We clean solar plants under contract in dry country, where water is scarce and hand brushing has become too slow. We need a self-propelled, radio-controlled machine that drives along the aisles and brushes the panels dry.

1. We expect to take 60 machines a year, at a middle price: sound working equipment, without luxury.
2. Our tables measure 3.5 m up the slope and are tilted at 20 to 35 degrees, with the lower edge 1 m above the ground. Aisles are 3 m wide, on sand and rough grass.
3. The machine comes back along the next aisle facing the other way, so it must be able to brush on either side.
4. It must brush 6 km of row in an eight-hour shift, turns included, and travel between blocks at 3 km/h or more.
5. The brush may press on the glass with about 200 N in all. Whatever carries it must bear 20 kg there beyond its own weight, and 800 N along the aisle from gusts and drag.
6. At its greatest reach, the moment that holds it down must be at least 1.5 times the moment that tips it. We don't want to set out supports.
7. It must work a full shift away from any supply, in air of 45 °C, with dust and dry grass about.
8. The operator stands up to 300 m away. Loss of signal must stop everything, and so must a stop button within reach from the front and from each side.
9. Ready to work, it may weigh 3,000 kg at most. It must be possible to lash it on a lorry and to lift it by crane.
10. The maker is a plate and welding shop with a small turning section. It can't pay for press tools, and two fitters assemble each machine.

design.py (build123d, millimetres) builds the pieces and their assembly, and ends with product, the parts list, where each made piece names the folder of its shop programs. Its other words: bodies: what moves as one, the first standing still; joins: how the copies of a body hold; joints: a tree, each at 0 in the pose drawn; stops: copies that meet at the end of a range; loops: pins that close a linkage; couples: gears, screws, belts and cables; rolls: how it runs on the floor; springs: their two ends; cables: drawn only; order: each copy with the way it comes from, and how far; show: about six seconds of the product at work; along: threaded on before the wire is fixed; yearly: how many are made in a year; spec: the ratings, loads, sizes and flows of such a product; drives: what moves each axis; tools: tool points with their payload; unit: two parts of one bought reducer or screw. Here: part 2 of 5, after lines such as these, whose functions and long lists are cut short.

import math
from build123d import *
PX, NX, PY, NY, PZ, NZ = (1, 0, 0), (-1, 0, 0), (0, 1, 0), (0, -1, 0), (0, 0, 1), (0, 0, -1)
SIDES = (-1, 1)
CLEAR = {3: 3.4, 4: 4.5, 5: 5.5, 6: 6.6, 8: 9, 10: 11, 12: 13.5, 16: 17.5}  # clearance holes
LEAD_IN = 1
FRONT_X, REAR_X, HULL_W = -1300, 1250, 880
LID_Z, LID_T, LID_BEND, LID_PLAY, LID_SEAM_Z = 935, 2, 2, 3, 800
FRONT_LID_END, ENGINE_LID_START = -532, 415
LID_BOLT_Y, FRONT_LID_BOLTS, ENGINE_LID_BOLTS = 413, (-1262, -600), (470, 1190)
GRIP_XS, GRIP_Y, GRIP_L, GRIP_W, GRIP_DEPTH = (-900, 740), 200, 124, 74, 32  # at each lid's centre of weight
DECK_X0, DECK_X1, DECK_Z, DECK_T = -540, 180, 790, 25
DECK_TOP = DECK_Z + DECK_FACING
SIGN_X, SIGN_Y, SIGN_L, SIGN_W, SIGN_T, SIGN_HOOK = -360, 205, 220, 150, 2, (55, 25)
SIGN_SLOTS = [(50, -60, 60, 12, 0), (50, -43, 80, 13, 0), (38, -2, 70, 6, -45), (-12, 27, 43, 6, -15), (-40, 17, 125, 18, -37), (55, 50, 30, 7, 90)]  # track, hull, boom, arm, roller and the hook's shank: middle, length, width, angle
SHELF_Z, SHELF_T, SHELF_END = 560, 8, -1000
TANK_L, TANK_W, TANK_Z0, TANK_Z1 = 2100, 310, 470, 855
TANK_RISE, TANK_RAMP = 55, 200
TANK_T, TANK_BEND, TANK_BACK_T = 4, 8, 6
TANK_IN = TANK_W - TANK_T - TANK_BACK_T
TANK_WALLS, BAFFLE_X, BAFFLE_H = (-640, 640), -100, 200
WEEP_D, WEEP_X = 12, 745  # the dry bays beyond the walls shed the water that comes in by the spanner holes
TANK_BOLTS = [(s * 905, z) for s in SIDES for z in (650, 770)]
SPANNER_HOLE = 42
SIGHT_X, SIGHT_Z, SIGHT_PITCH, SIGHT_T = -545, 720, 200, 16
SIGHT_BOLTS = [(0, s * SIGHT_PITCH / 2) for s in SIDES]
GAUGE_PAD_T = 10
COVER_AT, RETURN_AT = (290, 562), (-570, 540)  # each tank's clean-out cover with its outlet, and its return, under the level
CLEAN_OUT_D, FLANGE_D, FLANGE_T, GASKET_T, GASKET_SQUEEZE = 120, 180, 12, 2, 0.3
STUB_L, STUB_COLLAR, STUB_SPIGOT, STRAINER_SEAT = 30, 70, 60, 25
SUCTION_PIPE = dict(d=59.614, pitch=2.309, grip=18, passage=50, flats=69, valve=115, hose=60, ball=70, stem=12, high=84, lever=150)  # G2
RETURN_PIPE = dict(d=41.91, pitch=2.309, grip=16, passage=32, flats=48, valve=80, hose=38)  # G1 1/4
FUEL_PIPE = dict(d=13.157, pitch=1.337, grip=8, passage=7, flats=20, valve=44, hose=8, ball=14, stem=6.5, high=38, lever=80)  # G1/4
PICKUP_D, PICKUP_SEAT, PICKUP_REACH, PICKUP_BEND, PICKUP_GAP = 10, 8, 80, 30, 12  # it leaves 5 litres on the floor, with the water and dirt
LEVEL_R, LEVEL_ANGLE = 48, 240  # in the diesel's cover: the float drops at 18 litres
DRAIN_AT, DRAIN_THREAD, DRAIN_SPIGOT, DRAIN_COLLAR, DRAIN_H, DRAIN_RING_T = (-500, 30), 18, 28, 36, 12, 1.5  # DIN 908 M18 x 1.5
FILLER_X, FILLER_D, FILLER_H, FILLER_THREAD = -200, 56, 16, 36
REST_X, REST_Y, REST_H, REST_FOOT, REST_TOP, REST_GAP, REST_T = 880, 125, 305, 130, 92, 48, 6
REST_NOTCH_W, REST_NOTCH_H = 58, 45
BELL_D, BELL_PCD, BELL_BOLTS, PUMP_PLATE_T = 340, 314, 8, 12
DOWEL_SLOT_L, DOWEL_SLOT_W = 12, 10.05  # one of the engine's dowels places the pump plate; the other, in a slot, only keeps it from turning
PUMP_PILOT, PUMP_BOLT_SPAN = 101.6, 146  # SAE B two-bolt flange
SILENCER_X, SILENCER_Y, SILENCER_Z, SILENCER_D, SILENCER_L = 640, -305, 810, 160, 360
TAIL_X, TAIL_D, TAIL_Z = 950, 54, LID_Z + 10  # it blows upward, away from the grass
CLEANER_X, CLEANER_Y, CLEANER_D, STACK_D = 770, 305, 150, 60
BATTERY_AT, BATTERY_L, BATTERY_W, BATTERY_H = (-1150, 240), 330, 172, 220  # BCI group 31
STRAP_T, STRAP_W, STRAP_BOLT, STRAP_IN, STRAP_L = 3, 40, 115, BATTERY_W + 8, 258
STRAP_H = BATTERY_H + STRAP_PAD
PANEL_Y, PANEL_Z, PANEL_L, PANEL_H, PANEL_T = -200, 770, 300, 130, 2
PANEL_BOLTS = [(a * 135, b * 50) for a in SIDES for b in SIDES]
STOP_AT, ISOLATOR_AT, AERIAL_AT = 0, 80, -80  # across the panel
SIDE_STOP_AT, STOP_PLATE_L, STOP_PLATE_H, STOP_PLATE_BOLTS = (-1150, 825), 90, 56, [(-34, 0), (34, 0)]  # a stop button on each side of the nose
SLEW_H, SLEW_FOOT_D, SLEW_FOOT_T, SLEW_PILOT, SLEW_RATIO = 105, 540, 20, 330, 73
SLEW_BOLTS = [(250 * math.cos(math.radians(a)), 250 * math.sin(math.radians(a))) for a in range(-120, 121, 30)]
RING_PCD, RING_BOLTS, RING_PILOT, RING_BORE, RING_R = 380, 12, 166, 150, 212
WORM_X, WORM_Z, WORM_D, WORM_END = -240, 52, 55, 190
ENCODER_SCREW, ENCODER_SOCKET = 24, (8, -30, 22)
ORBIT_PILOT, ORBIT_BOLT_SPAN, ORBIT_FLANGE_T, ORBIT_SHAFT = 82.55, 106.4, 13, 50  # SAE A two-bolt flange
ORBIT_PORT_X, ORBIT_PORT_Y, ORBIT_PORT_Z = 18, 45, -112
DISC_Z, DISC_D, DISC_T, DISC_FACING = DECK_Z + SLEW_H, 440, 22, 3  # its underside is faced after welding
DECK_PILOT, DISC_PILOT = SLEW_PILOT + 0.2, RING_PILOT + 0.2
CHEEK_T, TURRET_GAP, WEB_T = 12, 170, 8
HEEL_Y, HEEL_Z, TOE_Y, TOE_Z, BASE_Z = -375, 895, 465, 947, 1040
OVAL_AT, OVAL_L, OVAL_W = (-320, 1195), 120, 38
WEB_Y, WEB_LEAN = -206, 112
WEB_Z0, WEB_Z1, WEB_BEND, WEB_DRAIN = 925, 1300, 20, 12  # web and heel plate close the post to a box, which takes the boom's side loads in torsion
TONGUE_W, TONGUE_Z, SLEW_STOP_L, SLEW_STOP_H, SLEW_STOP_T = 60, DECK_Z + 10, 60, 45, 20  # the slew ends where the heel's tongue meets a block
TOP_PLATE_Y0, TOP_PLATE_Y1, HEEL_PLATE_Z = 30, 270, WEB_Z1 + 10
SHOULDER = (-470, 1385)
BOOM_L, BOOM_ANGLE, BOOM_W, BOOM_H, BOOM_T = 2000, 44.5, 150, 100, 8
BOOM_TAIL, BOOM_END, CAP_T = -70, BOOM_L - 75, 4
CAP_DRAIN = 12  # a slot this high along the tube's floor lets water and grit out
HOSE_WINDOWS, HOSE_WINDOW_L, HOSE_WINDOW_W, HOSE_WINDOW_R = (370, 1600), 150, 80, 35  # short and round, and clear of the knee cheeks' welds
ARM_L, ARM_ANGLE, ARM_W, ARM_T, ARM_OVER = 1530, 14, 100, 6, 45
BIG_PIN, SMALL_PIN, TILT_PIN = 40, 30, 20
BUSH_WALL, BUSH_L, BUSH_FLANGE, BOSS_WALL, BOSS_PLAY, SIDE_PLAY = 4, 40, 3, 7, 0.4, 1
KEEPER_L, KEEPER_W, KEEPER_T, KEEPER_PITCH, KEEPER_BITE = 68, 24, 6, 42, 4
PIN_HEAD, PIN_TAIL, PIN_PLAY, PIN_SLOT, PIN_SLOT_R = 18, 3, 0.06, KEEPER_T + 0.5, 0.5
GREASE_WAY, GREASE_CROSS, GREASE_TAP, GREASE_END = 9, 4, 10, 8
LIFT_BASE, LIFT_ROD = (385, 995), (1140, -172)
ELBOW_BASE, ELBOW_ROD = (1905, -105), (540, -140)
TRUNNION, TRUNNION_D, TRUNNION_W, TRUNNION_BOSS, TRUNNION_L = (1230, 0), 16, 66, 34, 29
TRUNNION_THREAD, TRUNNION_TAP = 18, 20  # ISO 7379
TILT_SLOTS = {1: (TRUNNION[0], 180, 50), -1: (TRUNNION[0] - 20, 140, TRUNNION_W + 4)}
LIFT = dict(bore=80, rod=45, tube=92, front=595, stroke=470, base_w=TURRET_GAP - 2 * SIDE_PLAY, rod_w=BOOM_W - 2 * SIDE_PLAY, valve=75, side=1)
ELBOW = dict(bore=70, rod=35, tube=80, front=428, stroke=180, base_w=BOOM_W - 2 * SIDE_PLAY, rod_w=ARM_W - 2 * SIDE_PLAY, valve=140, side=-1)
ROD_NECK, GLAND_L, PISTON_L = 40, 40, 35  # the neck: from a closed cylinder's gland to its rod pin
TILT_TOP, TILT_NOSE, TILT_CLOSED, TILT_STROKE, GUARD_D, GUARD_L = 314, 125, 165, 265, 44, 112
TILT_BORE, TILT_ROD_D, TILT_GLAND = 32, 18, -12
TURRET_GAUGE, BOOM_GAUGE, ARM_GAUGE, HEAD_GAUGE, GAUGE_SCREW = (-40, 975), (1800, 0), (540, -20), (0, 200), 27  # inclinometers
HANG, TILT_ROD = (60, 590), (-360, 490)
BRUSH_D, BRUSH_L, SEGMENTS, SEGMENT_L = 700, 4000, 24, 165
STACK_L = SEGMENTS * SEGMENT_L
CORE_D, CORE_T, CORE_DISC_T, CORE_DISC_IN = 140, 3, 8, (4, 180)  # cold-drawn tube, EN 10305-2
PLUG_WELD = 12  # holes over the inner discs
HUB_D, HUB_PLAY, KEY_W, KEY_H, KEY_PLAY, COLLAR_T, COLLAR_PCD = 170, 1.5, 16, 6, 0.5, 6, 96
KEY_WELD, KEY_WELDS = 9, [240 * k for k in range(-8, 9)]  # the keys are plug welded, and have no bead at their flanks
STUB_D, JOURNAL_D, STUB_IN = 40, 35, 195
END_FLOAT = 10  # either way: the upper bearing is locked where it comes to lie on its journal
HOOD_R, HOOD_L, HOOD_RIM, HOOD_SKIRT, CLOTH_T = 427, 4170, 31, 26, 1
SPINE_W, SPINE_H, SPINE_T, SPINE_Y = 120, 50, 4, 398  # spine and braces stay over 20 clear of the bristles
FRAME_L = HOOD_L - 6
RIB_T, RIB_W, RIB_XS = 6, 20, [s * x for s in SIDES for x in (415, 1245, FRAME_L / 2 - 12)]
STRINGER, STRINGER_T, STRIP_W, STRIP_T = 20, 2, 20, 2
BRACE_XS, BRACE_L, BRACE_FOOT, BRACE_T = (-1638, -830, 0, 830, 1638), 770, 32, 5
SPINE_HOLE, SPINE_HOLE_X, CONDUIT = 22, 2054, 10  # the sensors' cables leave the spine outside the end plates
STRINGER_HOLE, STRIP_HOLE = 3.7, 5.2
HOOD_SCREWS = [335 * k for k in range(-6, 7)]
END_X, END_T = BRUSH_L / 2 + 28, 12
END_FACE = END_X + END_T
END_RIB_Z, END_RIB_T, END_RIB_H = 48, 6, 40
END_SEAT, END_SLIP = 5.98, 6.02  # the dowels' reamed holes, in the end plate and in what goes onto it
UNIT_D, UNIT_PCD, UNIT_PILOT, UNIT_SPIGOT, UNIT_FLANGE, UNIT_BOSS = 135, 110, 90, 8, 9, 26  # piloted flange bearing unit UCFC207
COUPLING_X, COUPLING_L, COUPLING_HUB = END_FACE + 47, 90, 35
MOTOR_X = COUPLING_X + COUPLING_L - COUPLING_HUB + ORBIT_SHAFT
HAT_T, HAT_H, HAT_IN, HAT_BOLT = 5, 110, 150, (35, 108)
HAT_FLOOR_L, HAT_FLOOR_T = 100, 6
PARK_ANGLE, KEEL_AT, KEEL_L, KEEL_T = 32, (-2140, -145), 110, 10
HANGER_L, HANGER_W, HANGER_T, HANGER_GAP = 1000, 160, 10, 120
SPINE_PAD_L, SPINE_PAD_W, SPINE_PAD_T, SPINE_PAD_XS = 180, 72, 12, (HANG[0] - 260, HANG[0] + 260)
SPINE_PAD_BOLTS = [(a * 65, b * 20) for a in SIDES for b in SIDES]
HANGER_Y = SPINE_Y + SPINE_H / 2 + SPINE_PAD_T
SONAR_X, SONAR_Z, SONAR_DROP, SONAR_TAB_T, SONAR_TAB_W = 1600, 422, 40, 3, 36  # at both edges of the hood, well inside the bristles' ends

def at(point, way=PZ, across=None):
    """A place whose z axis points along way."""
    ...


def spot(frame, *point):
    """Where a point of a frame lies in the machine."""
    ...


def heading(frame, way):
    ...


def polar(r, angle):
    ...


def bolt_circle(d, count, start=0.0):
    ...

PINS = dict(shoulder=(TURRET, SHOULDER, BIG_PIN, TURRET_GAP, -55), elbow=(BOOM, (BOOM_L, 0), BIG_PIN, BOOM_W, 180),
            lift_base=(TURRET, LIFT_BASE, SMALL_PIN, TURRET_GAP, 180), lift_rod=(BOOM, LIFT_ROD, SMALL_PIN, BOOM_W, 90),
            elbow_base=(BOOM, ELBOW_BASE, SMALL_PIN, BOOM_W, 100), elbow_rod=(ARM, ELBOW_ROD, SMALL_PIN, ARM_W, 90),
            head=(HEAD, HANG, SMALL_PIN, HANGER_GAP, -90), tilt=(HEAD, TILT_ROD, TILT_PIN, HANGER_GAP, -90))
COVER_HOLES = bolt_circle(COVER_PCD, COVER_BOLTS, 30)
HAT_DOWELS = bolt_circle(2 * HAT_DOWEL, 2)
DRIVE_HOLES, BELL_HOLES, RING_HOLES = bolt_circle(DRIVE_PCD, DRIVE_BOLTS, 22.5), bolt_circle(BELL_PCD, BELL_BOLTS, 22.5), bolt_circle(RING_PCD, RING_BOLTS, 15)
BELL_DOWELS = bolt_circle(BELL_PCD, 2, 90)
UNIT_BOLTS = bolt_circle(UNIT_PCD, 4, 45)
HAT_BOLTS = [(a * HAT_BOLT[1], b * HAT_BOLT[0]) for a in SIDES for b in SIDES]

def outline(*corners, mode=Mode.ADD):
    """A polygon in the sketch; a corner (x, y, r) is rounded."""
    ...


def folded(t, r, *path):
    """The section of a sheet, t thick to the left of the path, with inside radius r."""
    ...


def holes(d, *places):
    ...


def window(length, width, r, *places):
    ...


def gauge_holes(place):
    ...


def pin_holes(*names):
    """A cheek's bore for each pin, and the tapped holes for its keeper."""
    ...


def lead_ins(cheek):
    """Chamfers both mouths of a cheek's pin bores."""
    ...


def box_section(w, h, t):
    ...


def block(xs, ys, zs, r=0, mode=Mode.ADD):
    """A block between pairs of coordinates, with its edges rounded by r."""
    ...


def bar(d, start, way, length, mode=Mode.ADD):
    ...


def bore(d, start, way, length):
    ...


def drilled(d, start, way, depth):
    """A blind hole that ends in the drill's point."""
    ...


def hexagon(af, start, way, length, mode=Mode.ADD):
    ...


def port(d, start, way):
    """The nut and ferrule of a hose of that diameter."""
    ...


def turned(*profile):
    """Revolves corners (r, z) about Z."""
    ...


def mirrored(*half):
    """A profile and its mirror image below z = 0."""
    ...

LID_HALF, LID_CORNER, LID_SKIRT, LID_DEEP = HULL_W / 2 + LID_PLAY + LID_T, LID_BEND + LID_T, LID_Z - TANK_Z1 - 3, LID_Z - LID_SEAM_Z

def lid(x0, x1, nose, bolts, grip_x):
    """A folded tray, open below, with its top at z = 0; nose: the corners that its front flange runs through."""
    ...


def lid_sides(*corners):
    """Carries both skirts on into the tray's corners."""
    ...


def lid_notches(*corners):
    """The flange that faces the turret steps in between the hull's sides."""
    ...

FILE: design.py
def make_engine_lid():
    """Its nose slopes down to an apron, which covers the pump and laps over the deck."""
    x0, x1, high, tank = ENGINE_LID_START, REAR_X - LID_T - 0.5, -LID_CORNER - 1, TANK_L / 2 + 5
    drop, apron, step = LID_Z - DECK_TOP - LID_T - 1, DECK_X1 - 20, LID_SKIRT - LID_T
    with BuildPart() as cover:
        lid(x0, REAR_X, [(x0 - drop, -drop), (apron, -drop)], ENGINE_LID_BOLTS, GRIP_XS[1])
        lid_notches((apron, 0), (apron, -LID_Z), (x0, -LID_Z), (x0, -2 * step), (x0 - 2 * step, 0))
        lid_sides((x0 + high, high), (x1, high), (x1, -LID_DEEP), (tank, -LID_DEEP), (tank, -LID_SKIRT), (x0 - LID_SKIRT, -LID_SKIRT))  # behind the tanks they come down to the seam
        bore(STACK_D + 10, (CLEANER_X, CLEANER_Y, 0), NZ, LID_T)
        bore(TAIL_D + 26, (TAIL_X, SILENCER_Y, 0), NZ, LID_T)
        with BuildSketch(Plane((x0 - drop / 2, 0, -drop / 2), x_dir=PY, z_dir=(-1, 0, 1))):  # cooling air comes in here too
            with GridLocations(150, 22, 5, 7):
                SlotOverall(130, 11)
        extrude(amount=-LID_T, mode=Mode.SUBTRACT)
    return cover.part


def make_lid_grip():
    """Its rim lies on z = 0; the fingers hook under the ledge at +y."""
    with BuildPart() as grip:
        with BuildSketch():
            RectangleRounded(GRIP_L + 16, GRIP_W + 16, 14)
        extrude(amount=1)
        with BuildSketch():
            RectangleRounded(GRIP_L, GRIP_W, 8)
        extrude(amount=-GRIP_DEPTH)
        with BuildSketch(Plane.XY.offset(-3)):
            RectangleRounded(GRIP_L - 2, GRIP_W - 2, 7)
        extrude(amount=4 - GRIP_DEPTH, mode=Mode.SUBTRACT)
        with BuildSketch(Plane.XY.offset(1)):
            with Locations((0, -12)):
                RectangleRounded(GRIP_L - 2, GRIP_W - 26, 7)
        extrude(amount=-4, mode=Mode.SUBTRACT)
    return grip.part


def make_stop_plate():
    with BuildPart() as plate:
        with BuildSketch():
            RectangleRounded(STOP_PLATE_L, STOP_PLATE_H, 10)
            holes(CLEAR[6], *STOP_PLATE_BOLTS)
            holes(22.3, (0, 0))
        extrude(amount=-PANEL_T)
    return plate.part


def make_switch_panel():
    with BuildPart() as panel:
        with BuildSketch():
            RectangleRounded(PANEL_L, PANEL_H, 10)
            holes(CLEAR[6], *PANEL_BOLTS)
            holes(22.3, (STOP_AT, 0), (ISOLATOR_AT, 0))
            holes(12.3, (AERIAL_AT, 0))
        extrude(amount=-PANEL_T)
    return panel.part


def make_battery_strap():
    half, foot = STRAP_IN / 2, STRAP_L / 2
    with BuildPart() as strap:
        with BuildSketch(Plane.XZ):
            folded(STRAP_T, STRAP_T, (-foot, 0), (-half, 0), (-half, STRAP_H), (half, STRAP_H), (half, 0), (foot, 0))
        extrude(amount=STRAP_W / 2, both=True)
        for s in SIDES:
            bore(CLEAR[8], (s * STRAP_BOLT, 0, 0), PZ, STRAP_T)
    return strap.part


def make_battery_stop():
    half = BATTERY_W / 2 + 0.5
    with BuildPart() as stop:
        with BuildSketch():
            right = [(half, 0.5), (half, -40), (half + 15, -40, 5), (half + 15, 15, 10)]
            outline(*right, *[(-x, *rest) for x, *rest in right[::-1]])
        extrude(amount=SHELF_T)
    return stop.part


def make_pump_plate():
    with BuildPart() as plate:
        with BuildSketch():
            Circle(BELL_D / 2)
            holes(PUMP_PILOT, (0, 0))
            holes(12, *bolt_circle(PUMP_BOLT_SPAN, 2))
            holes(CLEAR[10], *BELL_HOLES)
            holes(10, BELL_DOWELS[0])
            with Locations(BELL_DOWELS[1]):
                SlotOverall(DOWEL_SLOT_L, DOWEL_SLOT_W, rotation=90, mode=Mode.SUBTRACT)
        extrude(amount=PUMP_PLATE_T)
    return plate.part


# Tanks: X along the hull, Y outward from its side
TANK_KEEL = [(-TANK_L / 2, TANK_Z0 + TANK_RISE), (TANK_RAMP - TANK_L / 2, TANK_Z0), (TANK_L / 2 - TANK_RAMP, TANK_Z0), (TANK_L / 2, TANK_Z0 + TANK_RISE)]


def make_tank_shell():
    with BuildPart() as shell:
        with BuildSketch(Plane.YZ):
            folded(TANK_T, TANK_BEND, (TANK_W, TANK_Z0), (TANK_W, TANK_Z1), (0, TANK_Z1))
        extrude(amount=TANK_L / 2, both=True)
        with BuildSketch(Plane.XZ.offset(-TANK_W)):
            for tip, foot in (TANK_KEEL[:2], TANK_KEEL[:1:-1]):
                outline(tip, foot, (tip[0], TANK_Z0))
            with Locations(*TANK_BOLTS):
                Circle(SPANNER_HOLE / 2)
            with Locations((SIGHT_X, SIGHT_Z)), Locations(*SIGHT_BOLTS):
                Circle(CLEAR[10] / 2)
        extrude(amount=TANK_T, mode=Mode.SUBTRACT)
        bore(FILLER_D - 7.6, (FILLER_X, TANK_W / 4, TANK_Z1), NZ, TANK_T)
    return shell.part


def make_tank_back():
    """It lies the same way round on both sides of the machine."""
    with BuildPart() as back:
        with BuildSketch(Plane.XZ):
            outline(*TANK_KEEL, (TANK_L / 2, TANK_Z1 - TANK_T), (-TANK_L / 2, TANK_Z1 - TANK_T))
            holes(CLEAR[12], *TANK_BOLTS)
            holes(CLEAN_OUT_D, COVER_AT)
            holes(STUB_SPIGOT + 0.4, RETURN_AT)
        extrude(amount=-TANK_BACK_T)
    return back.part


def make_tank_bottom():
    inset = TANK_T / TANK_RAMP
    with BuildPart() as bottom:
        with BuildSketch(Plane.XZ):
            folded(TANK_T, TANK_BEND, (TANK_T - TANK_L / 2, TANK_KEEL[0][1] - inset * TANK_RISE), *TANK_KEEL[1:3], (TANK_L / 2 - TANK_T, TANK_KEEL[0][1] - inset * TANK_RISE))
        extrude(amount=-TANK_IN)
        bore(DRAIN_SPIGOT + 0.4, (DRAIN_AT[0], DRAIN_AT[1] - TANK_BACK_T, TANK_Z0), PZ, TANK_T)
        for s in SIDES:
            bore(WEEP_D, (s * WEEP_X, TANK_IN / 2, TANK_Z0), PZ, TANK_T)
    return bottom.part


def tank_inside(bottom):
    outline((TANK_BACK_T, bottom), (TANK_W - TANK_T, bottom), (TANK_W - TANK_T, TANK_Z1 - TANK_T, TANK_BEND), (TANK_BACK_T, TANK_Z1 - TANK_T))


def make_tank_wall():
    with BuildPart() as wall:
        with BuildSketch():
            tank_inside(TANK_Z0 + TANK_T)
        extrude(amount=TANK_T / 2, both=True)
    return wall.part


def make_tank_end():
    with BuildPart() as end:
        with BuildSketch():
            tank_inside(TANK_Z0 + TANK_RISE - 1)
        extrude(amount=TANK_T / 2, both=True)
    return end.part


def make_tank_baffle():
    """Between return and outlet; its feet are cut away so that the tank drains."""
    with BuildPart() as baffle:
        with BuildSketch():
            outline((30, 0), (TANK_IN - 30, 0), (TANK_IN, 30), (TANK_IN, BAFFLE_H), (0, BAFFLE_H), (0, 30))
        extrude(amount=TANK_T / 2, both=True)
    return baffle.part


def cover_ring(inside, hole, t):
    with BuildPart() as ring:
        with BuildSketch():
            Circle(FLANGE_D / 2)
            holes(inside, (0, 0))
            holes(hole, *COVER_HOLES)
        extrude(amount=t)
    return ring.part


def make_tank_flange():
    return cover_ring(CLEAN_OUT_D, 8, FLANGE_T)


def make_cover_gasket():
    return cover_ring(CLEAN_OUT_D, CLEAR[8], GASKET_T)


def make_tank_cover():
    return cover_ring(STUB_SPIGOT + 0.4, CLEAR[8], TANK_BACK_T)


def make_diesel_cover():
    with BuildPart() as cover:
        add(make_tank_cover())
        bore(16, (*polar(LEVEL_R, LEVEL_ANGLE), 0), PZ, TANK_BACK_T)
    return cover.part


def tank_stub(pipe, spigot=TANK_BACK_T):
    """Its collar seats on z = 0, its spigot goes into the tank, and its valve screws on at +z."""
    r, inside, seat, collar = pipe["d"] / 2, pipe["passage"] / 2, STUB_SPIGOT / 2, STUB_COLLAR / 2
    turned((inside, -spigot), (seat - 0.5, -spigot), (seat, 0.5 - spigot), (seat, 0), (collar, 0), (collar, 6), (r, 6), (r, STUB_L - LEAD_IN), (r - LEAD_IN, STUB_L), (inside, STUB_L))


def make_suction_stub():
    with BuildPart() as stub:
        tank_stub(SUCTION_PIPE, TANK_BACK_T + STRAINER_SEAT)
    return stub.part


def make_return_stub():
    with BuildPart() as stub:
        tank_stub(RETURN_PIPE)
    return stub.part


def make_fuel_stub():
    with BuildPart() as stub:
        tank_stub(FUEL_PIPE)
        drilled(PICKUP_D + 0.2, (0, 0, -TANK_BACK_T), PZ, PICKUP_SEAT)
    return stub.part


PICKUP_DROP = COVER_AT[1] - TANK_Z0 - TANK_T - PICKUP_GAP


def make_pickup_pipe():
    """It leaves its seat in the stub along -Z, and turns down to the tank's floor."""
    with BuildPart() as pipe:
        with BuildLine() as path:
            FilletPolyline((0, 0, 0), (0, 0, -PICKUP_REACH), (0, -PICKUP_DROP, -PICKUP_REACH), radius=PICKUP_BEND)
        with BuildSketch():
            Circle(PICKUP_D / 2)
            holes(FUEL_PIPE["passage"], (0, 0))
        sweep(path=path.line)
    return pipe.part


def make_level_switch():
    """Its hexagon seats on z = 0, and its float lies in the tank at -z."""
    with BuildPart() as switch:
        turned((0, -70), (7, -70, 2), (7, -14), (8, -12), (8, 0), (6, 0), (6, 24), (0, 24))
        hexagon(21, (0, 0, 0), PZ, 8)
    return switch.part


# Valves and hose tails lie along Z, from the end that is screwed on
def valve_body(pipe):
    """With a hexagon and a thread at each end."""
    deep, length = 1.2 * pipe["grip"], pipe["valve"]
    for z, way in ((0, PZ), (length, NZ)):
        hexagon(pipe["flats"], (0, 0, z), way, deep + 1)
    bar(pipe.get("ball", pipe["flats"] - 5) + 5, (0, 0, deep), PZ, length - 2 * deep)
    for z, way in ((0, PZ), (length, NZ)):
        bore(pipe["d"], (0, 0, z), way, deep)


def check_valve(pipe):
    """It opens toward the tank; its poppet and spring aren't drawn"""
    with BuildPart() as valve:
        valve_body(pipe)
        bore(pipe["passage"], (0, 0, 0), PZ, pipe["valve"])
    return valve.part


def ball_valve(pipe):
    """Its stem points to +X."""
    middle = (0, 0, pipe["valve"] / 2)
    with BuildPart() as valve:
        valve_body(pipe)
        bar(pipe["stem"] + 7, middle, PX, 0.66 * pipe["high"])
        bore(pipe["passage"], (0, 0, 0), PZ, pipe["valve"])
        bore(pipe["stem"] + 0.2, middle, PX, pipe["high"])
        with Locations(middle):
            Sphere(pipe["ball"] / 2 + 0.1, mode=Mode.SUBTRACT)
    return valve.part


def valve_lever(pipe):
    """With stem and ball, whose middle is the origin; it is open, along the pipe."""
    high, wide = pipe["high"], 1.6 * pipe["stem"] + 3
    low, thick = 0.66 * high + 0.3, high / 20
    with BuildPart() as lever:
        Sphere(pipe["ball"] / 2)
        bar(pipe["stem"], (0, 0, 0), PX, low + 1)
        bore(pipe["passage"], (0, 0, -high), PZ, 2 * high)
        with BuildSketch(Plane.XZ):
            folded(thick, thick, (high - thick, pipe["lever"]), (high - thick, pipe["lever"] / 3), (low, pipe["lever"] / 7), (low, -wide / 2))
        extrude(amount=wide / 2, both=True)
        hexagon(wide - 3, (low + thick, 0, 0), PX, pipe["stem"] / 2)
    return lever.part


def make_suction_valve():
    return ball_valve(SUCTION_PIPE)


def make_suction_lever():
    return valve_lever(SUCTION_PIPE)


def make_fuel_cock():
    return ball_valve(FUEL_PIPE)


def make_fuel_lever():
    return valve_lever(FUEL_PIPE)


def make_oil_check_valve():
    return check_valve(RETURN_PIPE)


def make_fuel_check_valve():
    return check_valve(FUEL_PIPE)


TAIL_NUT, ELBOW_RISE, ELBOW_REACH = 8, 30, 65


def tail_length(pipe):
    return TAIL_NUT + 20 + pipe["hose"] / 2


def tail_nut(pipe):
    """The hexagon seats on z = 0, with its thread below."""
    bar(pipe["d"], (0, 0, 0), NZ, pipe["grip"])
    hexagon(pipe["flats"] - 3, (0, 0, 0), PZ, TAIL_NUT)


def hose_tail(pipe):
    r, end = pipe["hose"] / 2, tail_length(pipe)
    with BuildPart() as tail:
        tail_nut(pipe)
        turned((0, 0), (r, 0), (r, end - 9), (r + 0.6, end - 8), (r - 0.3, end), (0, end))
        bore(min(pipe["passage"], pipe["hose"] - 2), (0, 0, end), NZ, end + pipe["grip"])
    return tail.part


def make_suction_tail():
    return hose_tail(SUCTION_PIPE)


def make_fuel_tail():
    return hose_tail(FUEL_PIPE)


def make_return_elbow():
    """Its tail points to -X."""
    corner = (0, 0, ELBOW_RISE)
    with BuildPart() as elbow:
        tail_nut(RETURN_PIPE)
        block((-22, 22), (-22, 22), (TAIL_NUT - 2, ELBOW_RISE + 22), 5)
        bar(RETURN_PIPE["hose"], corner, NX, ELBOW_REACH)
        bore(RETURN_PIPE["passage"], (0, 0, ELBOW_RISE + 17), NZ, ELBOW_RISE + 17 + RETURN_PIPE["grip"])
        bore(RETURN_PIPE["passage"] - 1, corner, NX, ELBOW_REACH)
    return elbow.part


def make_strainer():
    """Its neck clamps on the suction stub; the cage is drawn without its mesh"""
    neck, r, length = STUB_SPIGOT / 2, 50, 190
    with BuildPart() as strainer:
        turned((neck, 0), (neck + 4, 0), (neck + 4, STRAINER_SEAT), (r, STRAINER_SEAT), (r, length), (0, length), (0, length - 3), (r - 2, length - 3), (r - 2, STRAINER_SEAT + 3), (neck, STRAINER_SEAT + 3))
        with Locations((0, 0, (length + STRAINER_SEAT) / 2)), PolarLocations(r, 4):
            Box(r / 2, 56, 140, mode=Mode.SUBTRACT)
    return strainer.part


def make_drain_boss():
    """Its collar lies under the tank at z = 0, and its spigot ends flush with the tank's floor."""
    r, spigot, collar = DRAIN_THREAD / 2, DRAIN_SPIGOT / 2, DRAIN_COLLAR / 2
    with BuildPart() as boss:
        turned((r, -TANK_T), (spigot - 0.5, -TANK_T), (spigot, 0.5 - TANK_T), (spigot, 0), (collar, 0), (collar, DRAIN_H), (r, DRAIN_H))
    return boss.part


def make_drain_plug():
    with BuildPart() as plug:
        turned((0, -12), (DRAIN_THREAD / 2 - 1, -12), (DRAIN_THREAD / 2, -11), (DRAIN_THREAD / 2, 0), (11.5, 0), (11.5, 3.5), (11, 4), (0, 4))
        hexagon(8, (0, 0, 4), NZ, 7.5, Mode.SUBTRACT)
    return plug.part


def make_filler_neck():
    r, thread = FILLER_D / 2, FILLER_THREAD / 2
    with BuildPart() as neck:
        turned((thread, 4 - FILLER_H), (r - 4.5, 4 - FILLER_H), (r - 4, 4.5 - FILLER_H), (r - 4, 0), (r, 0), (r, 4), (thread, 4))
    return neck.part


def make_gauge_pad():
    with BuildPart() as pad:
        with BuildSketch():
            SlotCenterToCenter(SIGHT_PITCH, 30, rotation=90)
            holes(10, *SIGHT_BOLTS)
        extrude(amount=-GAUGE_PAD_T)
    return pad.part


def make_rest_cheek():
    left, right, floor = (REST_TOP - REST_NOTCH_W) / 2, (REST_TOP + REST_NOTCH_W) / 2, REST_H - REST_NOTCH_H
    with BuildPart() as cheek:
        with BuildSketch():
            outline((0, 0), (REST_FOOT, 0), (REST_TOP, REST_H, 4), (right + 6, REST_H, 4), (right, floor, 3), (left, floor, 3), (left - 6, REST_H, 4), (0, REST_H, 4))
        extrude(amount=REST_T / 2, both=True)
    return cheek.part


def make_rest_web():
    with BuildPart() as web:
        with BuildSketch():
            Rectangle(REST_GAP, REST_H - 30, align=(Align.CENTER, Align.MIN))
        extrude(amount=-REST_T)
    return web.part


def make_filler_cap():
    with BuildPart() as cap:
        turned((0, -12), (FILLER_THREAD / 2, -12), (FILLER_THREAD / 2, 0), (FILLER_D / 2, 0), (FILLER_D / 2, 9, 3), (0, 9))
        for x, y in bolt_circle(FILLER_D + 6, 8):
            bore(12, (x, y, 2), PZ, 8)
    return cap.part


def make_sight_gauge():
    with BuildPart() as gauge:
        with BuildSketch():
            SlotCenterToCenter(SIGHT_PITCH, 40, rotation=90)
            holes(10.2, *SIGHT_BOLTS)
        extrude(amount=SIGHT_T)
        block((-8, 8), (30 - SIGHT_PITCH / 2, SIGHT_PITCH / 2 - 30), (SIGHT_T - 3, SIGHT_T), mode=Mode.SUBTRACT)
    return gauge.part


def make_lifting_plate():
    """The machine from the side, with its boom over the nose at -X, and a hook above it; the tank's paint shows through."""
    with BuildPart() as plate:
        with BuildSketch():
            RectangleRounded(SIGN_L, SIGN_W, 10)
            with Locations(SIGN_HOOK):
                Circle(15, mode=Mode.SUBTRACT)
                Circle(8)
                outline((0, 0), (0, 20), (-20, 20), (-20, 0))  # the hook's mouth
            for x, y, length, width, angle in SIGN_SLOTS:
                with Locations((x, y)):
                    SlotOverall(length, width, rotation=angle, mode=Mode.SUBTRACT)
        extrude(amount=SIGN_T / 2, both=True)
    return plate.part


# Turret: X is the machine's y, Y its z
def make_turret_disc():
    with BuildPart() as disc:
        with BuildSketch():
            Circle(DISC_D / 2)
            holes(DISC_PILOT, (0, 0))
            holes(CLEAR[16], *RING_HOLES)
        extrude(amount=DISC_T)
    return disc.part


def make_turret_cheek():
    y, z, seat = *SHOULDER, DISC_Z + DISC_T
    with BuildPart() as cheek:
        with BuildSketch():
            outline((HEEL_Y, HEEL_Z, 10), (-280, HEEL_Z, 10), (-245, seat, 10), (270, seat, 10), (310, TOE_Z, 10), (TOE_Y, TOE_Z, 10), (TOE_Y, BASE_Z, 45), (-185, BASE_Z, 30),
                    (y + 95, z + 165, 40), (y - 105, z - 30, 30), (HEEL_Y, 1170, 40))
            with Locations(OVAL_AT):
                SlotOverall(OVAL_L, OVAL_W, rotation=WEB_LEAN, mode=Mode.SUBTRACT)
            pin_holes("shoulder", "lift_base")
            gauge_holes(TURRET_GAUGE)
        extrude(amount=CHEEK_T / 2, both=True)
        lead_ins(cheek)
    return cheek.part


def cross_plate(length, *bores):
    """A plate between the turret's cheeks: X along them, Y across."""
    with BuildPart() as plate:
        with BuildSketch():
            Rectangle(length, TURRET_GAP, align=(Align.MIN, Align.CENTER))
            if bores:
                holes(40, *bores)
        extrude(amount=WEB_T / 2, both=True)
    return plate.part


def make_turret_web():
    """Floor, front and roof of the post; both ends are welded to the heel plate."""
    back, top = HEEL_Y + 1.5 * WEB_T, WEB_Y + (WEB_Z1 - BASE_Z) / math.tan(math.radians(WEB_LEAN))
    with BuildPart() as web:
        with BuildSketch():
            folded(WEB_T, WEB_BEND, (back, WEB_Z0), (WEB_Y, WEB_Z0), (WEB_Y, BASE_Z), (top, WEB_Z1), (back, WEB_Z1))
        extrude(amount=TURRET_GAP / 2, both=True)
        bore(WEB_DRAIN, ((back + WEB_Y) / 2, WEB_Z0, 0), PY, WEB_T)
    return web.part


def make_heel_plate():
    foot, half = HEEL_Z + 10, TURRET_GAP / 2
    with BuildPart() as plate:
        with BuildSketch():
            outline(*mirrored((HEEL_PLATE_Z - foot, half), (0, half), (0, TONGUE_W / 2, 12), (TONGUE_Z - foot, TONGUE_W / 2, 4)))
        extrude(amount=WEB_T / 2, both=True)
    return plate.part


def make_slew_stop():
    with BuildPart() as stop:
        with BuildSketch():
            outline((0, 0), (0, SLEW_STOP_H, 4), (-SLEW_STOP_L / 2, SLEW_STOP_H, 4), (-SLEW_STOP_L, 12, 4), (-SLEW_STOP_L, 0))
        extrude(amount=SLEW_STOP_T / 2, both=True)
    return stop.part


def make_toe_plate():
    return cross_plate(55)


def make_turret_top():
    return cross_plate(TOP_PLATE_Y1 - TOP_PLATE_Y0, *[(y - TOP_PLATE_Y0, x) for x, y in RING_HOLES[2:4]])  # holes over two ring bolts


# Boom and arm
def boss_d(pin):
    return pin + 2 * (BUSH_WALL + BOSS_WALL)


def boss_length(gap):
    return gap - 2 * (SIDE_PLAY + BUSH_FLANGE)

def make_boom_tube():
    with BuildPart() as tube:
        with BuildSketch(Plane.YZ.offset(BOOM_TAIL)):
            box_section(BOOM_H, BOOM_W, BOOM_T)
        extrude(amount=BOOM_END - BOOM_TAIL)
        bore(boss_d(BIG_PIN) + BOSS_PLAY, (0, 0, -BOOM_W / 2), PZ, BOOM_W)
        with BuildSketch(Plane.XZ.offset(BOOM_H / 2)):
            with Locations(*[(x, 0) for x in HOSE_WINDOWS]):
                RectangleRounded(HOSE_WINDOW_L, HOSE_WINDOW_W, HOSE_WINDOW_R)
        extrude(amount=-BOOM_T, mode=Mode.SUBTRACT)
    return tube.part


def make_window_trim():
    """Lines a hose window, with its lip on z = 0."""
    with BuildPart() as trim:
        for grow, z, high in ((0, -BOOM_T, BOOM_T), (6, 0, 2)):
            with BuildSketch(Plane.XY.offset(z)):
                RectangleRounded(HOSE_WINDOW_L + 2 * grow, HOSE_WINDOW_W + 2 * grow, HOSE_WINDOW_R + grow)
                window(HOSE_WINDOW_L - 4, HOSE_WINDOW_W - 4, HOSE_WINDOW_R - 2, (0, 0))
            extrude(amount=high)
    return trim.part


ARM_SEATS = [(x, d + BOSS_PLAY) for x, d in ((0, boss_d(BIG_PIN)), (TRUNNION[0], TRUNNION_BOSS), (ARM_L, boss_d(SMALL_PIN)))]


def make_arm_tube():
    with BuildPart() as tube:
        with BuildSketch(Plane.YZ.offset(-ARM_OVER)):
            box_section(ARM_W, ARM_W, ARM_T)
        extrude(amount=ARM_L + 2 * ARM_OVER)
        for x, d in ARM_SEATS:
            bore(d, (x, 0, -ARM_W / 2), PZ, ARM_W)
        for side, (x, length, width) in TILT_SLOTS.items():
            with BuildSketch(Plane.XZ):
                with Locations((x, 0)):
                    SlotOverall(length, width)
            extrude(amount=-side * ARM_W / 2, mode=Mode.SUBTRACT)
    return tube.part


def tube_cap(w, h, t):
    """The tube's floor is at -X."""
    with BuildPart() as cap:
        with BuildSketch():
            RectangleRounded(w - t, h - t, 1.5 * t)
            window(2 * (t + CAP_DRAIN), h - 6 * t, 5, (-w / 2, 0))
        extrude(amount=CAP_T)
    return cap.part


def make_boom_cap():
    return tube_cap(BOOM_H, BOOM_W, BOOM_T)


def make_arm_cap():
    return tube_cap(ARM_W, ARM_W, ARM_T)


def make_lift_lug():
    x, y = LIFT_ROD
    with BuildPart() as lug:
        with BuildSketch():
            outline((x - 125, 28, 10), (x - 125, -45, 10), (x - 10, y - 75, 42), (x + 150, -90, 20), (x + 150, 28, 10))
            pin_holes("lift_rod")
        extrude(amount=CHEEK_T / 2, both=True)
        lead_ins(lug)
    return lug.part


def make_knee_cheek():
    x, y = ELBOW_BASE
    with BuildPart() as cheek:
        with BuildSketch():
            outline((BOOM_L - 260, 32, 10), (BOOM_L - 260, -40, 10), (x - 5, y - 60, 42), (BOOM_L + 55, -70, 50), (BOOM_L + 55, 52, 50), (BOOM_L - 70, 52, 40))
            pin_holes("elbow", "elbow_base")
            gauge_holes(BOOM_GAUGE)
        extrude(amount=CHEEK_T / 2, both=True)
        lead_ins(cheek)
    return cheek.part


def make_arm_lug():
    x, y = ELBOW_ROD
    with BuildPart() as lug:
        with BuildSketch():
            outline((x - 80, 30, 10), (x - 80, -60, 20), (x - 35, y - 42, 40), (x + 35, y - 42, 40), (x + 80, -60, 20), (x + 80, 30, 10))
            pin_holes("elbow_rod")
            gauge_holes(ARM_GAUGE)
        extrude(amount=CHEEK_T / 2, both=True)
        lead_ins(lug)
    return lug.part


def sleeve(outside, inside, length, lead=1):
    r, bore_r, half = outside / 2, inside / 2, length / 2
    with BuildPart() as boss:
        turned(*mirrored((bore_r, half - lead), (bore_r + lead, half), (r - lead, half), (r, half - lead)))
    return boss.part


BOSSES = dict(shoulder=(boss_d(BIG_PIN), BIG_PIN + 2 * BUSH_WALL, boss_length(TURRET_GAP)), elbow=(boss_d(BIG_PIN), BIG_PIN + 2 * BUSH_WALL, boss_length(BOOM_W)),
              tip=(boss_d(SMALL_PIN), SMALL_PIN + 2 * BUSH_WALL, boss_length(HANGER_GAP)), trunnion=(TRUNNION_BOSS, TRUNNION_D + 2, TRUNNION_L))


def make_shoulder_boss():
    return sleeve(*BOSSES["shoulder"])


def make_elbow_boss():
    return sleeve(*BOSSES["elbow"])


def make_tip_boss():
    return sleeve(*BOSSES["tip"])


def make_trunnion_boss():
    return sleeve(*BOSSES["trunnion"])


def bush_profile(pin):
    """The flange seats on z = 0; the outside is 0.07 tight in its boss, and the bore 0.05 wide, by which it closes."""
    r, outside, flange = pin / 2 + 0.025, pin / 2 + BUSH_WALL + 0.035, boss_d(pin) / 2 - 2
    return [(r, 0.5 - BUSH_L), (r + 0.5, -BUSH_L), (outside - 0.5, -BUSH_L), (outside, 2 - BUSH_L), (outside, 0), (flange, 0), (flange, BUSH_FLANGE), (r + 1, BUSH_FLANGE), (r, BUSH_FLANGE - 1)]


def bush(pin):
    with BuildPart() as bronze:
        turned(*bush_profile(pin))
    return bronze.part


def make_boom_bush():
    return bush(BIG_PIN)


def make_head_bush():
    return bush(SMALL_PIN)


def pin_ends(name):
    face = PINS[name][3] / 2 + CHEEK_T
    return -face - PIN_HEAD, face + PIN_TAIL


def pivot_pin(name):
    """Greased from its head; a slot across it takes the keeper, which lies toward +X."""
    d, (head, tail) = PINS[name][2], pin_ends(name)
    r = (d - PIN_PLAY) / 2
    with BuildPart() as pin:
        turned((0, head), (r - 1, head), (r, head + 1), (r, tail - 3), (r - 1.5, tail), (0, tail))
        block((d / 2 - KEEPER_BITE, d), (-d, d), (head + PIN_HEAD + 0.25, head + PIN_HEAD + 0.25 - PIN_SLOT), PIN_SLOT_R, Mode.SUBTRACT)
        bore(10, (0, 0, head), PZ, GREASE_TAP)
        drilled(GREASE_WAY, (0, 0, head), PZ, -head - GREASE_END)
        bore(GREASE_CROSS, (0, 0, -GREASE_END - GREASE_CROSS), PX, d)
    return pin.part


def make_shoulder_pin():
    return pivot_pin("shoulder")


def make_elbow_pin():
    return pivot_pin("elbow")


def make_toe_pin():
    return pivot_pin("lift_base")


def make_cylinder_pin():
    return pivot_pin("lift_rod")


def make_lug_pin():
    return pivot_pin("elbow_rod")


def make_head_pin():
    return pivot_pin("head")


def make_tilt_pin():
    return pivot_pin("tilt")


def make_keeper():
    with BuildPart() as keeper:
        with BuildSketch():
            RectangleRounded(KEEPER_W, KEEPER_L, 4)
            holes(CLEAR[8], (0, -KEEPER_PITCH / 2), (0, KEEPER_PITCH / 2))
        extrude(amount=-KEEPER_T)
    return keeper.part


# Cylinders lie along X, with cross tubes along Z
def cylinder_ports(size):
    """Where the two hoses meet the holding valve."""
    return [(size["valve"], size["side"] * (size["tube"] / 2 + 18), s * 14) for s in SIDES]


def cylinder_barrel(size):
    r, front, side = size["tube"] / 2, size["front"], size["side"]
    with BuildPart() as barrel:
        bar(size["tube"], (40, 0, 0), PX, front - 40)
        chamfer(barrel.edges().filter_by(GeomType.CIRCLE), 3)
        bar(56, (0, 0, -size["base_w"] / 2), PZ, size["base_w"])
        block((0, 42), (-18, 18), (-24, 24))
        block((size["valve"], size["valve"] + 55), (side * (r - 10), side * (r + 34)), (-28, 28), 2)  # load-holding valve
        bar(12, (size["valve"] + 50, side * (r + 16), 0), PX, front - size["valve"] - 105)  # pipe to the rod side
        bar(26, (front - 55, side * (r - 6), 0), (0, side, 0), 34)
        for point in cylinder_ports(size):
            port(13, point, NX)
        bore(size["bore"], (front - GLAND_L, 0, 0), NX, size["stroke"] + PISTON_L)
        bore(size["rod"] + 0.06, (front, 0, 0), NX, GLAND_L)
        bore(SMALL_PIN + 0.04, (0, 0, -size["base_w"] / 2), PZ, size["base_w"])
    return barrel.part


def cylinder_rod(size):
    """With its pin at the origin."""
    piston = -ROD_NECK - GLAND_L - size["stroke"]
    with BuildPart() as rod:
        bar(size["rod"], (-10, 0, 0), NX, -piston - 10)
        bar(size["bore"] - 0.06, (piston, 0, 0), NX, PISTON_L)
        bar(56, (0, 0, -size["rod_w"] / 2), PZ, size["rod_w"])
        bore(SMALL_PIN + 0.04, (0, 0, -size["rod_w"] / 2), PZ, size["rod_w"])
    return rod.part


def make_lift_barrel():
    return cylinder_barrel(LIFT)


def make_lift_rod():
    return cylinder_rod(LIFT)


def make_elbow_barrel():
    return cylinder_barrel(ELBOW)


def make_elbow_rod():
    return cylinder_rod(ELBOW)


TILT_PORTS = [(0, -22, s * 11) for s in SIDES]


def make_tilt_barrel():
    """Both ports and the holding valve are in the trunnion block."""
    with BuildPart() as barrel:
        bar(40, (0, 0, 0), NX, TILT_TOP)
        bar(34, (0, 0, 0), PX, TILT_NOSE)
        rims = barrel.edges().filter_by(GeomType.CIRCLE).sort_by(Axis.X)
        chamfer([rims[0], rims[-1]], 2)
        block((-20, 20), (-22, 22), (-TRUNNION_W / 2, TRUNNION_W / 2), 2)
        for point in TILT_PORTS:
            port(10, point, NY)
        bore(TILT_BORE, (TILT_GLAND, 0, 0), NX, TILT_STROKE + 25)
        bore(TILT_ROD_D + 0.06, (TILT_NOSE, 0, 0), NX, TILT_NOSE - TILT_GLAND)
        for s in SIDES:
            bore(12, (0, 0, s * TRUNNION_W / 2), (0, 0, -s), TRUNNION_TAP)
    return barrel.part


def make_tilt_rod():
    piston, wide = TILT_GLAND - TILT_STROKE - TILT_CLOSED, HANGER_GAP - 2 * SIDE_PLAY
    with BuildPart() as rod:
        bar(GUARD_D, (-20, 0, 0), NX, GUARD_L)  # dust tube, which slides over the barrel's nose
        bore(GUARD_D - 4, (-26, 0, 0), NX, GUARD_L)
        bar(TILT_ROD_D, (-5, 0, 0), NX, -piston - 5)
        bar(TILT_BORE - 0.06, (piston, 0, 0), NX, 25)
        bar(24, (-5, 0, 0), NX, 20)
        bar(36, (0, 0, -wide / 2), PZ, wide)
        bore(TILT_PIN + 0.04, (0, 0, -wide / 2), PZ, wide)
    return rod.part


def make_trunnion_screw():
    """ISO 7379, 16 x 30; the shoulder ends on z = 0."""
    with BuildPart() as screw:
        turned((0, -TRUNNION_THREAD), (5, -TRUNNION_THREAD), (6, 1 - TRUNNION_THREAD), (6, 0), (7.97, 0), (7.97, 30.5), (12, 30.5), (12, 40), (11, 41), (0, 41))
        hexagon(8, (0, 0, 41), NZ, 6, Mode.SUBTRACT)
    return screw.part


# Slew drive and orbital motors
def make_slew_housing():
    with BuildPart() as housing:
        turned((125, -8), (SLEW_PILOT / 2 - 1, -8), (SLEW_PILOT / 2, -7), (SLEW_PILOT / 2, 0), (SLEW_FOOT_D / 2, 0), (SLEW_FOOT_D / 2, SLEW_FOOT_T), (228, SLEW_FOOT_T), (228, 88, 6), (RING_R + 1, 88),
               (RING_R + 1, 24), (164.95, 24), (164.95, 46), (173, 54), (164.95, 62), (164.95, 84), (125, 84))
        bar(92, (WORM_X, -WORM_END, WORM_Z), PY, 2 * WORM_END)
        with BuildSketch(Plane.XZ.offset(-WORM_END)):
            with Locations((WORM_X, WORM_Z)):
                orbit_flange()
        extrude(amount=22)
        bore(2 * RING_R + 2, (0, 0, 86), PZ, 30)
        with BuildSketch(Plane.XY.offset(24)):
            Circle(RING_R + 1)
            holes(2 * 180, (0, 0))
        extrude(amount=70, mode=Mode.SUBTRACT)
        bore(WORM_D + 0.06, (WORM_X, 15 - WORM_END, WORM_Z), PY, 2 * WORM_END)
        bore(ORBIT_PILOT + 0.05, (WORM_X, WORM_END, WORM_Z), NY, 8)
        for s in SIDES:
            bore(12, (WORM_X + s * ORBIT_BOLT_SPAN / 2, WORM_END, WORM_Z), NY, 20)
            bore(4, (WORM_X + s * ENCODER_SCREW, -WORM_END, WORM_Z), PY, 9)
        bore(10.1, (WORM_X, -WORM_END, WORM_Z), PY, 20)
        for x, y in SLEW_BOLTS:
            bore(CLEAR[16], (x, y, 0), PZ, SLEW_FOOT_T)
    return housing.part


def make_slew_ring():
    with BuildPart() as ring:
        turned((165, 25), (RING_R, 25), (RING_R, SLEW_H), (RING_PILOT / 2, SLEW_H), (RING_PILOT / 2, SLEW_H + 7), (RING_PILOT / 2 - 1, SLEW_H + 8), (RING_BORE / 2, SLEW_H + 8), (RING_BORE / 2, 90),
               (165, 90), (165, 62.02), (173.07, 54), (165, 45.98))
        for x, y in RING_HOLES:
            bore(16, (x, y, SLEW_H), NZ, 28)
    return ring.part


def make_slew_worm():
    """Its motor end is at z = 9, with a keyed socket for the motor's shaft; the other end carries the encoder's magnet."""
    with BuildPart() as worm:
        bar(WORM_D, (0, 0, 9), PZ, 2 * WORM_END - 24.1)
        bar(10, (0, 0, 2 * WORM_END - 1), NZ, 20)
        bore(25, (0, 0, 0), PZ, ORBIT_SHAFT + 2)
        block((-4, 4), (0, 15.8), (0, ORBIT_SHAFT + 2), mode=Mode.SUBTRACT)
    return worm.part


def make_slew_encoder():
    x, y, z = ENCODER_SOCKET
    with BuildPart() as encoder:
        bar(2 * ENCODER_SCREW + 10, (0, 0, 0), PZ, 4)
        bar(36, (0, 0, 0), PZ, 35)
        for s in SIDES:
            bar(12, (s * x, y, z), PY, 18)  # M12 sockets, bus in and out
            bore(CLEAR[4], (s * ENCODER_SCREW, 0, 0), PZ, 4)
    return encoder.part


def orbit_flange():
    Circle(48)
    outline((-66, -14, 12), (-20, -43), (20, -43), (66, -14, 12), (66, 14, 12), (20, 43), (-20, 43), (-66, 14, 12))


def make_orbital_motor():
    """Its flange seats on z = 0 and the shaft points to +z."""
    with BuildPart() as motor:
        with BuildSketch():
            orbit_flange()
            holes(CLEAR[12], *bolt_circle(ORBIT_BOLT_SPAN, 2))
        extrude(amount=-ORBIT_FLANGE_T)
        turned((0, -142), (38, -142), (42, -138), (42, -100), (40, -100), (40, -96), (42, -96), (42, -ORBIT_FLANGE_T), (ORBIT_PILOT / 2 - 0.02, -ORBIT_FLANGE_T), (ORBIT_PILOT / 2 - 0.02, 5), (0, 5))
        block((-34, 34), (0, ORBIT_PORT_Y), (ORBIT_PORT_Z - 22, ORBIT_PORT_Z + 22), 3)
        for s in SIDES:
            port(20, (s * ORBIT_PORT_X, ORBIT_PORT_Y, ORBIT_PORT_Z), PY)
        for x, y in bolt_circle(60, 7):
            hexagon(13, (x, y, -141), NZ, 7)
        bore(30.06, (0, 0, 5), NZ, 70)
        bore(40.06, (0, 0, -20), NZ, 20)
    return motor.part


def make_orbital_shaft():
    with BuildPart() as shaft:
        turned((0, -64.9), (15, -64.9), (15, -39.95), (20, -39.95), (20, -20.05), (15, -20.05), (15, 7), (12.5, 7), (12.5, ORBIT_SHAFT - 1), (11.5, ORBIT_SHAFT), (0, ORBIT_SHAFT))
        block((-4, 4), (8.5, 15.5), (ORBIT_SHAFT - 34, ORBIT_SHAFT - 2))  # key 8 x 7
    return shaft.part


def make_inclinometer():
    with BuildPart() as sensor:
        block((-20, 20), (-22, 22), (0, 22), 3)
        block((-GAUGE_SCREW - 7, GAUGE_SCREW + 7), (-9, 9), (0, 4))
        for s in SIDES:
            bar(12, (s * 10, -21, 12), NY, 15)  # M12 sockets, bus in and out
            bore(CLEAR[5], (s * GAUGE_SCREW, 0, 0), PZ, 4)
    return sensor.part


# Head: X up the slope, Y toward the hanger
def make_spine():
    with BuildPart() as spine:
        with BuildSketch(Plane.YZ):
            box_section(SPINE_H, SPINE_W, SPINE_T)
        extrude(amount=FRAME_L / 2, both=True)
        for s in SIDES:
            bore(SPINE_HOLE, (s * SPINE_HOLE_X, -SPINE_H / 2, 0), PY, SPINE_T)
            bore(SPINE_HOLE, (s * SPINE_HOLE_X, 0, -SPINE_W / 2), PZ, SPINE_W)
    return spine.part


def make_spine_pad():
    with BuildPart() as pad:
        with BuildSketch():
            RectangleRounded(SPINE_PAD_L, SPINE_PAD_W, 10)
            holes(10, *SPINE_PAD_BOLTS)
        extrude(amount=SPINE_PAD_T)
    return pad.part


def make_end_plate(pilot=UNIT_PILOT):
    under, half, wing = SPINE_Y - SPINE_H / 2, SPINE_W / 2, HAT_BOLT[1] + 20
    with BuildPart() as plate:
        with BuildSketch():
            right = [(25, 0), (25, -66, 6), (wing, -66, 15), (wing, 60, 15), (half + 12, 120, 40), (half + 12, under + 36, 4), (half, under + 36), (half, under)]
            outline(*right, *[(-x, *rest) for x, *rest in right[::-1]])
            holes(pilot, (0, 0))  # the stub comes in from below
            holes(12, *UNIT_BOLTS)
            holes(10, *HAT_BOLTS)
            holes(END_SEAT, *HAT_DOWELS)
            gauge_holes(HEAD_GAUGE)
        extrude(amount=END_T)
    return plate.part


def make_end_rib():
    top = SPINE_Y - SPINE_H / 2
    with BuildPart() as rib:
        with BuildSketch():
            outline((0, 75), (10, 75, 4), (END_RIB_H, top - 30), (END_RIB_H, top), (0, top))
        extrude(amount=END_RIB_T / 2, both=True)
    return rib.part


def make_hood_rib():
    start, inner = SPINE_W / 2, HOOD_R - RIB_W
    with BuildPart() as rib:
        with BuildSketch():
            Circle(HOOD_R)
            holes(2 * inner, (0, 0))
            outline((start, SPINE_Y - SPINE_H / 2), polar(inner + 2, 62), polar(inner + 10, 72), (start, SPINE_Y + 12))  # deeper where it meets the spine
            outline((start, start * math.tan(math.radians(HOOD_RIM))), polar(2 * HOOD_R, HOOD_RIM), (start, 2 * HOOD_R), mode=Mode.INTERSECT)
            with Locations(Rot(0, 0, HOOD_RIM)):  # a toe reaches behind the stringer
                outline((inner - 12, 2 - STRINGER, 4), (HOOD_R - STRINGER, 2 - STRINGER), (HOOD_R - STRINGER, 0), (inner + 2, 0), (inner - 3, 60), (inner - 12, 10))
        extrude(amount=RIB_T / 2, both=True)
    return rib.part


def make_stringer():
    with BuildPart() as stringer:
        with BuildSketch(Plane.YZ):
            box_section(STRINGER, STRINGER, STRINGER_T)
        extrude(amount=FRAME_L / 2, both=True)
        for x in HOOD_SCREWS:
            bore(STRINGER_HOLE, (x, 0, STRINGER / 2), NZ, STRINGER_T)
    return stringer.part


def rim(side):
    """The frame at one edge of the hood, in the head's: X along the head, Z outward from the middle of the stringer's face."""
    (z, y), (dz, dy) = polar(HOOD_R, HOOD_RIM), polar(STRINGER / 2, HOOD_RIM - 90)
    return at((0, y + dy, side * (z + dz)), (0, y, side * z), PX)


def make_hood():
    with BuildPart() as hood:
        with BuildSketch(Plane.ZY):
            Circle(HOOD_R + CLOTH_T)
            holes(2 * HOOD_R, (0, 0))
            outline((0, 0), polar(2 * HOOD_R, HOOD_RIM), (0, 3 * HOOD_R), polar(2 * HOOD_R, 180 - HOOD_RIM), mode=Mode.INTERSECT)
            for angle, way in ((HOOD_RIM, -1), (180 - HOOD_RIM, 1)):
                with Locations(Rot(0, 0, angle)):
                    outline((HOOD_R, 0), (HOOD_R + CLOTH_T, 0), (HOOD_R + CLOTH_T, way * HOOD_SKIRT), (HOOD_R, way * HOOD_SKIRT))
        extrude(amount=HOOD_L / 2, both=True)
        for x in SPINE_PAD_XS:  # the pads come through
            with BuildSketch(Plane.ZY.offset(-x)):
                outline((0, 0), polar(HOOD_R + 20, 84), polar(HOOD_R + 20, 96))
            extrude(amount=SPINE_PAD_L / 2 + 8, both=True, mode=Mode.SUBTRACT)
        for side in SIDES:
            for x in HOOD_SCREWS:
                bore(5, spot(rim(side), x, 0, -1), heading(rim(side), PZ), CLOTH_T + 2)
    return hood.part


def make_hood_end():
    flap = HAT_H / 2 + 8
    with BuildPart() as end:
        with BuildSketch():
            Circle(HOOD_R + CLOTH_T)
            z, y = polar(HOOD_R + CLOTH_T, HOOD_RIM - 3)
            outline((z + 20, y), (z + 20, 2 * HOOD_R), (-z - 20, 2 * HOOD_R), (-z - 20, y), (-z, y), (-190, flap, 80), (190, flap, 80), (z, y), mode=Mode.INTERSECT)
        extrude(amount=CLOTH_T)
    return end.part


def make_hood_strip():
    with BuildPart() as strip:
        with BuildSketch():
            Rectangle(FRAME_L, STRIP_W)
            holes(STRIP_HOLE, *[(x, 0) for x in HOOD_SCREWS])
        extrude(amount=STRIP_T)
    return strip.part


def behind_stringer(down):
    """A point (outward, up) on the stringer's inner face, or in line with it."""
    return tuple(Vector(polar(HOOD_R - STRINGER, HOOD_RIM)) + polar(down, HOOD_RIM - 90))[:2]


def make_hood_brace():
    """A V, folded to lie behind the stringer with its feet and on the spine's flank with its tip."""
    knee, tip, half = behind_stringer(-4), (SPINE_W / 2, SPINE_Y + SPINE_H / 2 + 2), BRACE_L / 2
    across = Vector(tip) - Vector(knee)
    fork, beyond = across.length - 30, across.length + 10
    with BuildPart() as brace:
        with BuildSketch():
            folded(BRACE_T, BRACE_T, behind_stringer(HOOD_SKIRT), knee, tip, (tip[0], SPINE_Y - 16))
        extrude(amount=half, both=True)
        with BuildSketch(Plane(Vector(knee), x_dir=PZ, z_dir=Vector(PZ).cross(across))):
            right = [(half - BRACE_FOOT, 30), (half - BRACE_FOOT, -40), (half, -40), (half, 30), (BRACE_FOOT, fork), (BRACE_FOOT, beyond)]
            outline((0, fork, 40), *right, *[(-x, y) for x, y in right[::-1]])
        extrude(amount=SPINE_H, both=True, mode=Mode.INTERSECT)
    return brace.part


SONAR_Y = behind_stringer(SONAR_DROP)[1]


def make_sensor_tab():
    """It reaches out under the hood's skirt, so that the beam passes the bristles."""
    with BuildPart() as tab:
        with BuildSketch():
            folded(SONAR_TAB_T, SONAR_TAB_T, (SONAR_Z + SONAR_TAB_W / 2, SONAR_Y), behind_stringer(SONAR_DROP), behind_stringer(2))
        extrude(amount=SONAR_TAB_W / 2, both=True)
        bore(18.5, (SONAR_Z, SONAR_Y, 0), NY, SONAR_TAB_T)
    return tab.part


def make_hanger_rail():
    with BuildPart() as rail:
        with BuildSketch():
            RectangleRounded(HANGER_L, HANGER_W, 10)
            holes(CLEAR[10], *[(x - HANG[0] + a, b) for x in SPINE_PAD_XS for a, b in SPINE_PAD_BOLTS])
        extrude(amount=HANGER_T)
    return rail.part


def make_hanger_cheek():
    foot, (x, y), (u, v) = HANGER_Y + HANGER_T, HANG, TILT_ROD
    x0, x1, low = x - HANGER_L / 2 + 12, x + HANGER_L / 2 - 12, foot + 24
    with BuildPart() as cheek:
        with BuildSketch():
            outline((x0, foot), (x1, foot), (x1, low, 8), (x + 85, low, 30), (x + 38, y + 38, 36), (x - 38, y + 38, 36), (x - 85, low, 30),
                    (u + 60, low, 15), (u + 24, v + 26, 22), (u - 24, v + 26, 22), (x0, low - 12))
            pin_holes("head", "tilt")
        extrude(amount=CHEEK_T / 2, both=True)
        lead_ins(cheek)
    return cheek.part


def make_motor_bracket():
    """Its feet lie on z = 0."""
    half, high, foot = HAT_IN / 2, MOTOR_X - END_FACE - HAT_T, HAT_BOLT[1] + 18
    with BuildPart() as bracket:
        with BuildSketch(Plane.XZ):
            folded(HAT_T, HAT_T, (-foot, 0), (-half, 0), (-half, high), (half, high), (half, 0), (foot, 0))
        extrude(amount=HAT_H / 2, both=True)
        with BuildSketch():
            with Locations(*HAT_BOLTS):
                Circle(CLEAR[10] / 2)
            with Locations(*bolt_circle(ORBIT_BOLT_SPAN, 2)):
                Circle(CLEAR[12] / 2)
            with Locations(*HAT_DOWELS):
                Circle(END_SLIP / 2)
            Circle(ORBIT_PILOT / 2)
        extrude(amount=high + HAT_T, mode=Mode.SUBTRACT)
    return bracket.part


def make_bracket_floor():
    with BuildPart() as floor:
        with BuildSketch():
            RectangleRounded(HAT_FLOOR_L, HAT_IN + HAT_T, 8)
        extrude(amount=-HAT_FLOOR_T)
    return floor.part


def make_rest_keel():
    """Its sole is level when the head is parked, and lies in both notches of the rest."""
    (x, y), (dx, dy), top = KEEL_AT, polar(KEEL_L / 2, -PARK_ANGLE), -HAT_H / 2 - HAT_FLOOR_T
    with BuildPart() as keel:
        with BuildSketch():
            outline((8 - MOTOR_X, top), (x - dx, y - dy, 8), (x + dx, y + dy, 8), (HAT_FLOOR_L - 4 - MOTOR_X, top))
        extrude(amount=KEEL_T / 2, both=True)
    return keel.part


# Roller: its pieces lie along Z. The core is welded between centres and straightened to 1 mm; the roller is balanced in its own bearings at 500 rpm, by shifting the weights on its collars.
def make_core_tube():
    with BuildPart() as tube:
        with BuildSketch():
            Circle(CORE_D / 2)
            holes(CORE_D - 2 * CORE_T, (0, 0))
        extrude(amount=BRUSH_L / 2, both=True)
        for s in SIDES:
            bore(PLUG_WELD, (0, -CORE_D, s * (BRUSH_L / 2 - CORE_DISC_IN[1])), PY, 2 * CORE_D)
    return tube.part


def make_core_disc():
    with BuildPart() as disc:
        with BuildSketch():
            Circle(CORE_D / 2 - CORE_T - 0.15)
            holes(STUB_D, (0, 0))
            holes(8, *bolt_circle(COLLAR_PCD, 3))
        extrude(amount=CORE_DISC_T / 2, both=True)
    return disc.part


def make_key_bar():
    with BuildPart() as key:
        with BuildSketch():
            Rectangle(KEY_H, KEY_W, align=(Align.MIN, Align.CENTER))
        extrude(amount=STACK_L / 2 - 10, both=True)
        for z in KEY_WELDS:
            bore(KEY_WELD, (0, 0, z), PX, KEY_H)
    return key.part


DRIVE_STUB_L, END_STUB_L = COUPLING_X + COUPLING_HUB - BRUSH_L / 2, END_FACE + 40 + END_FLOAT - BRUSH_L / 2  # beyond the core
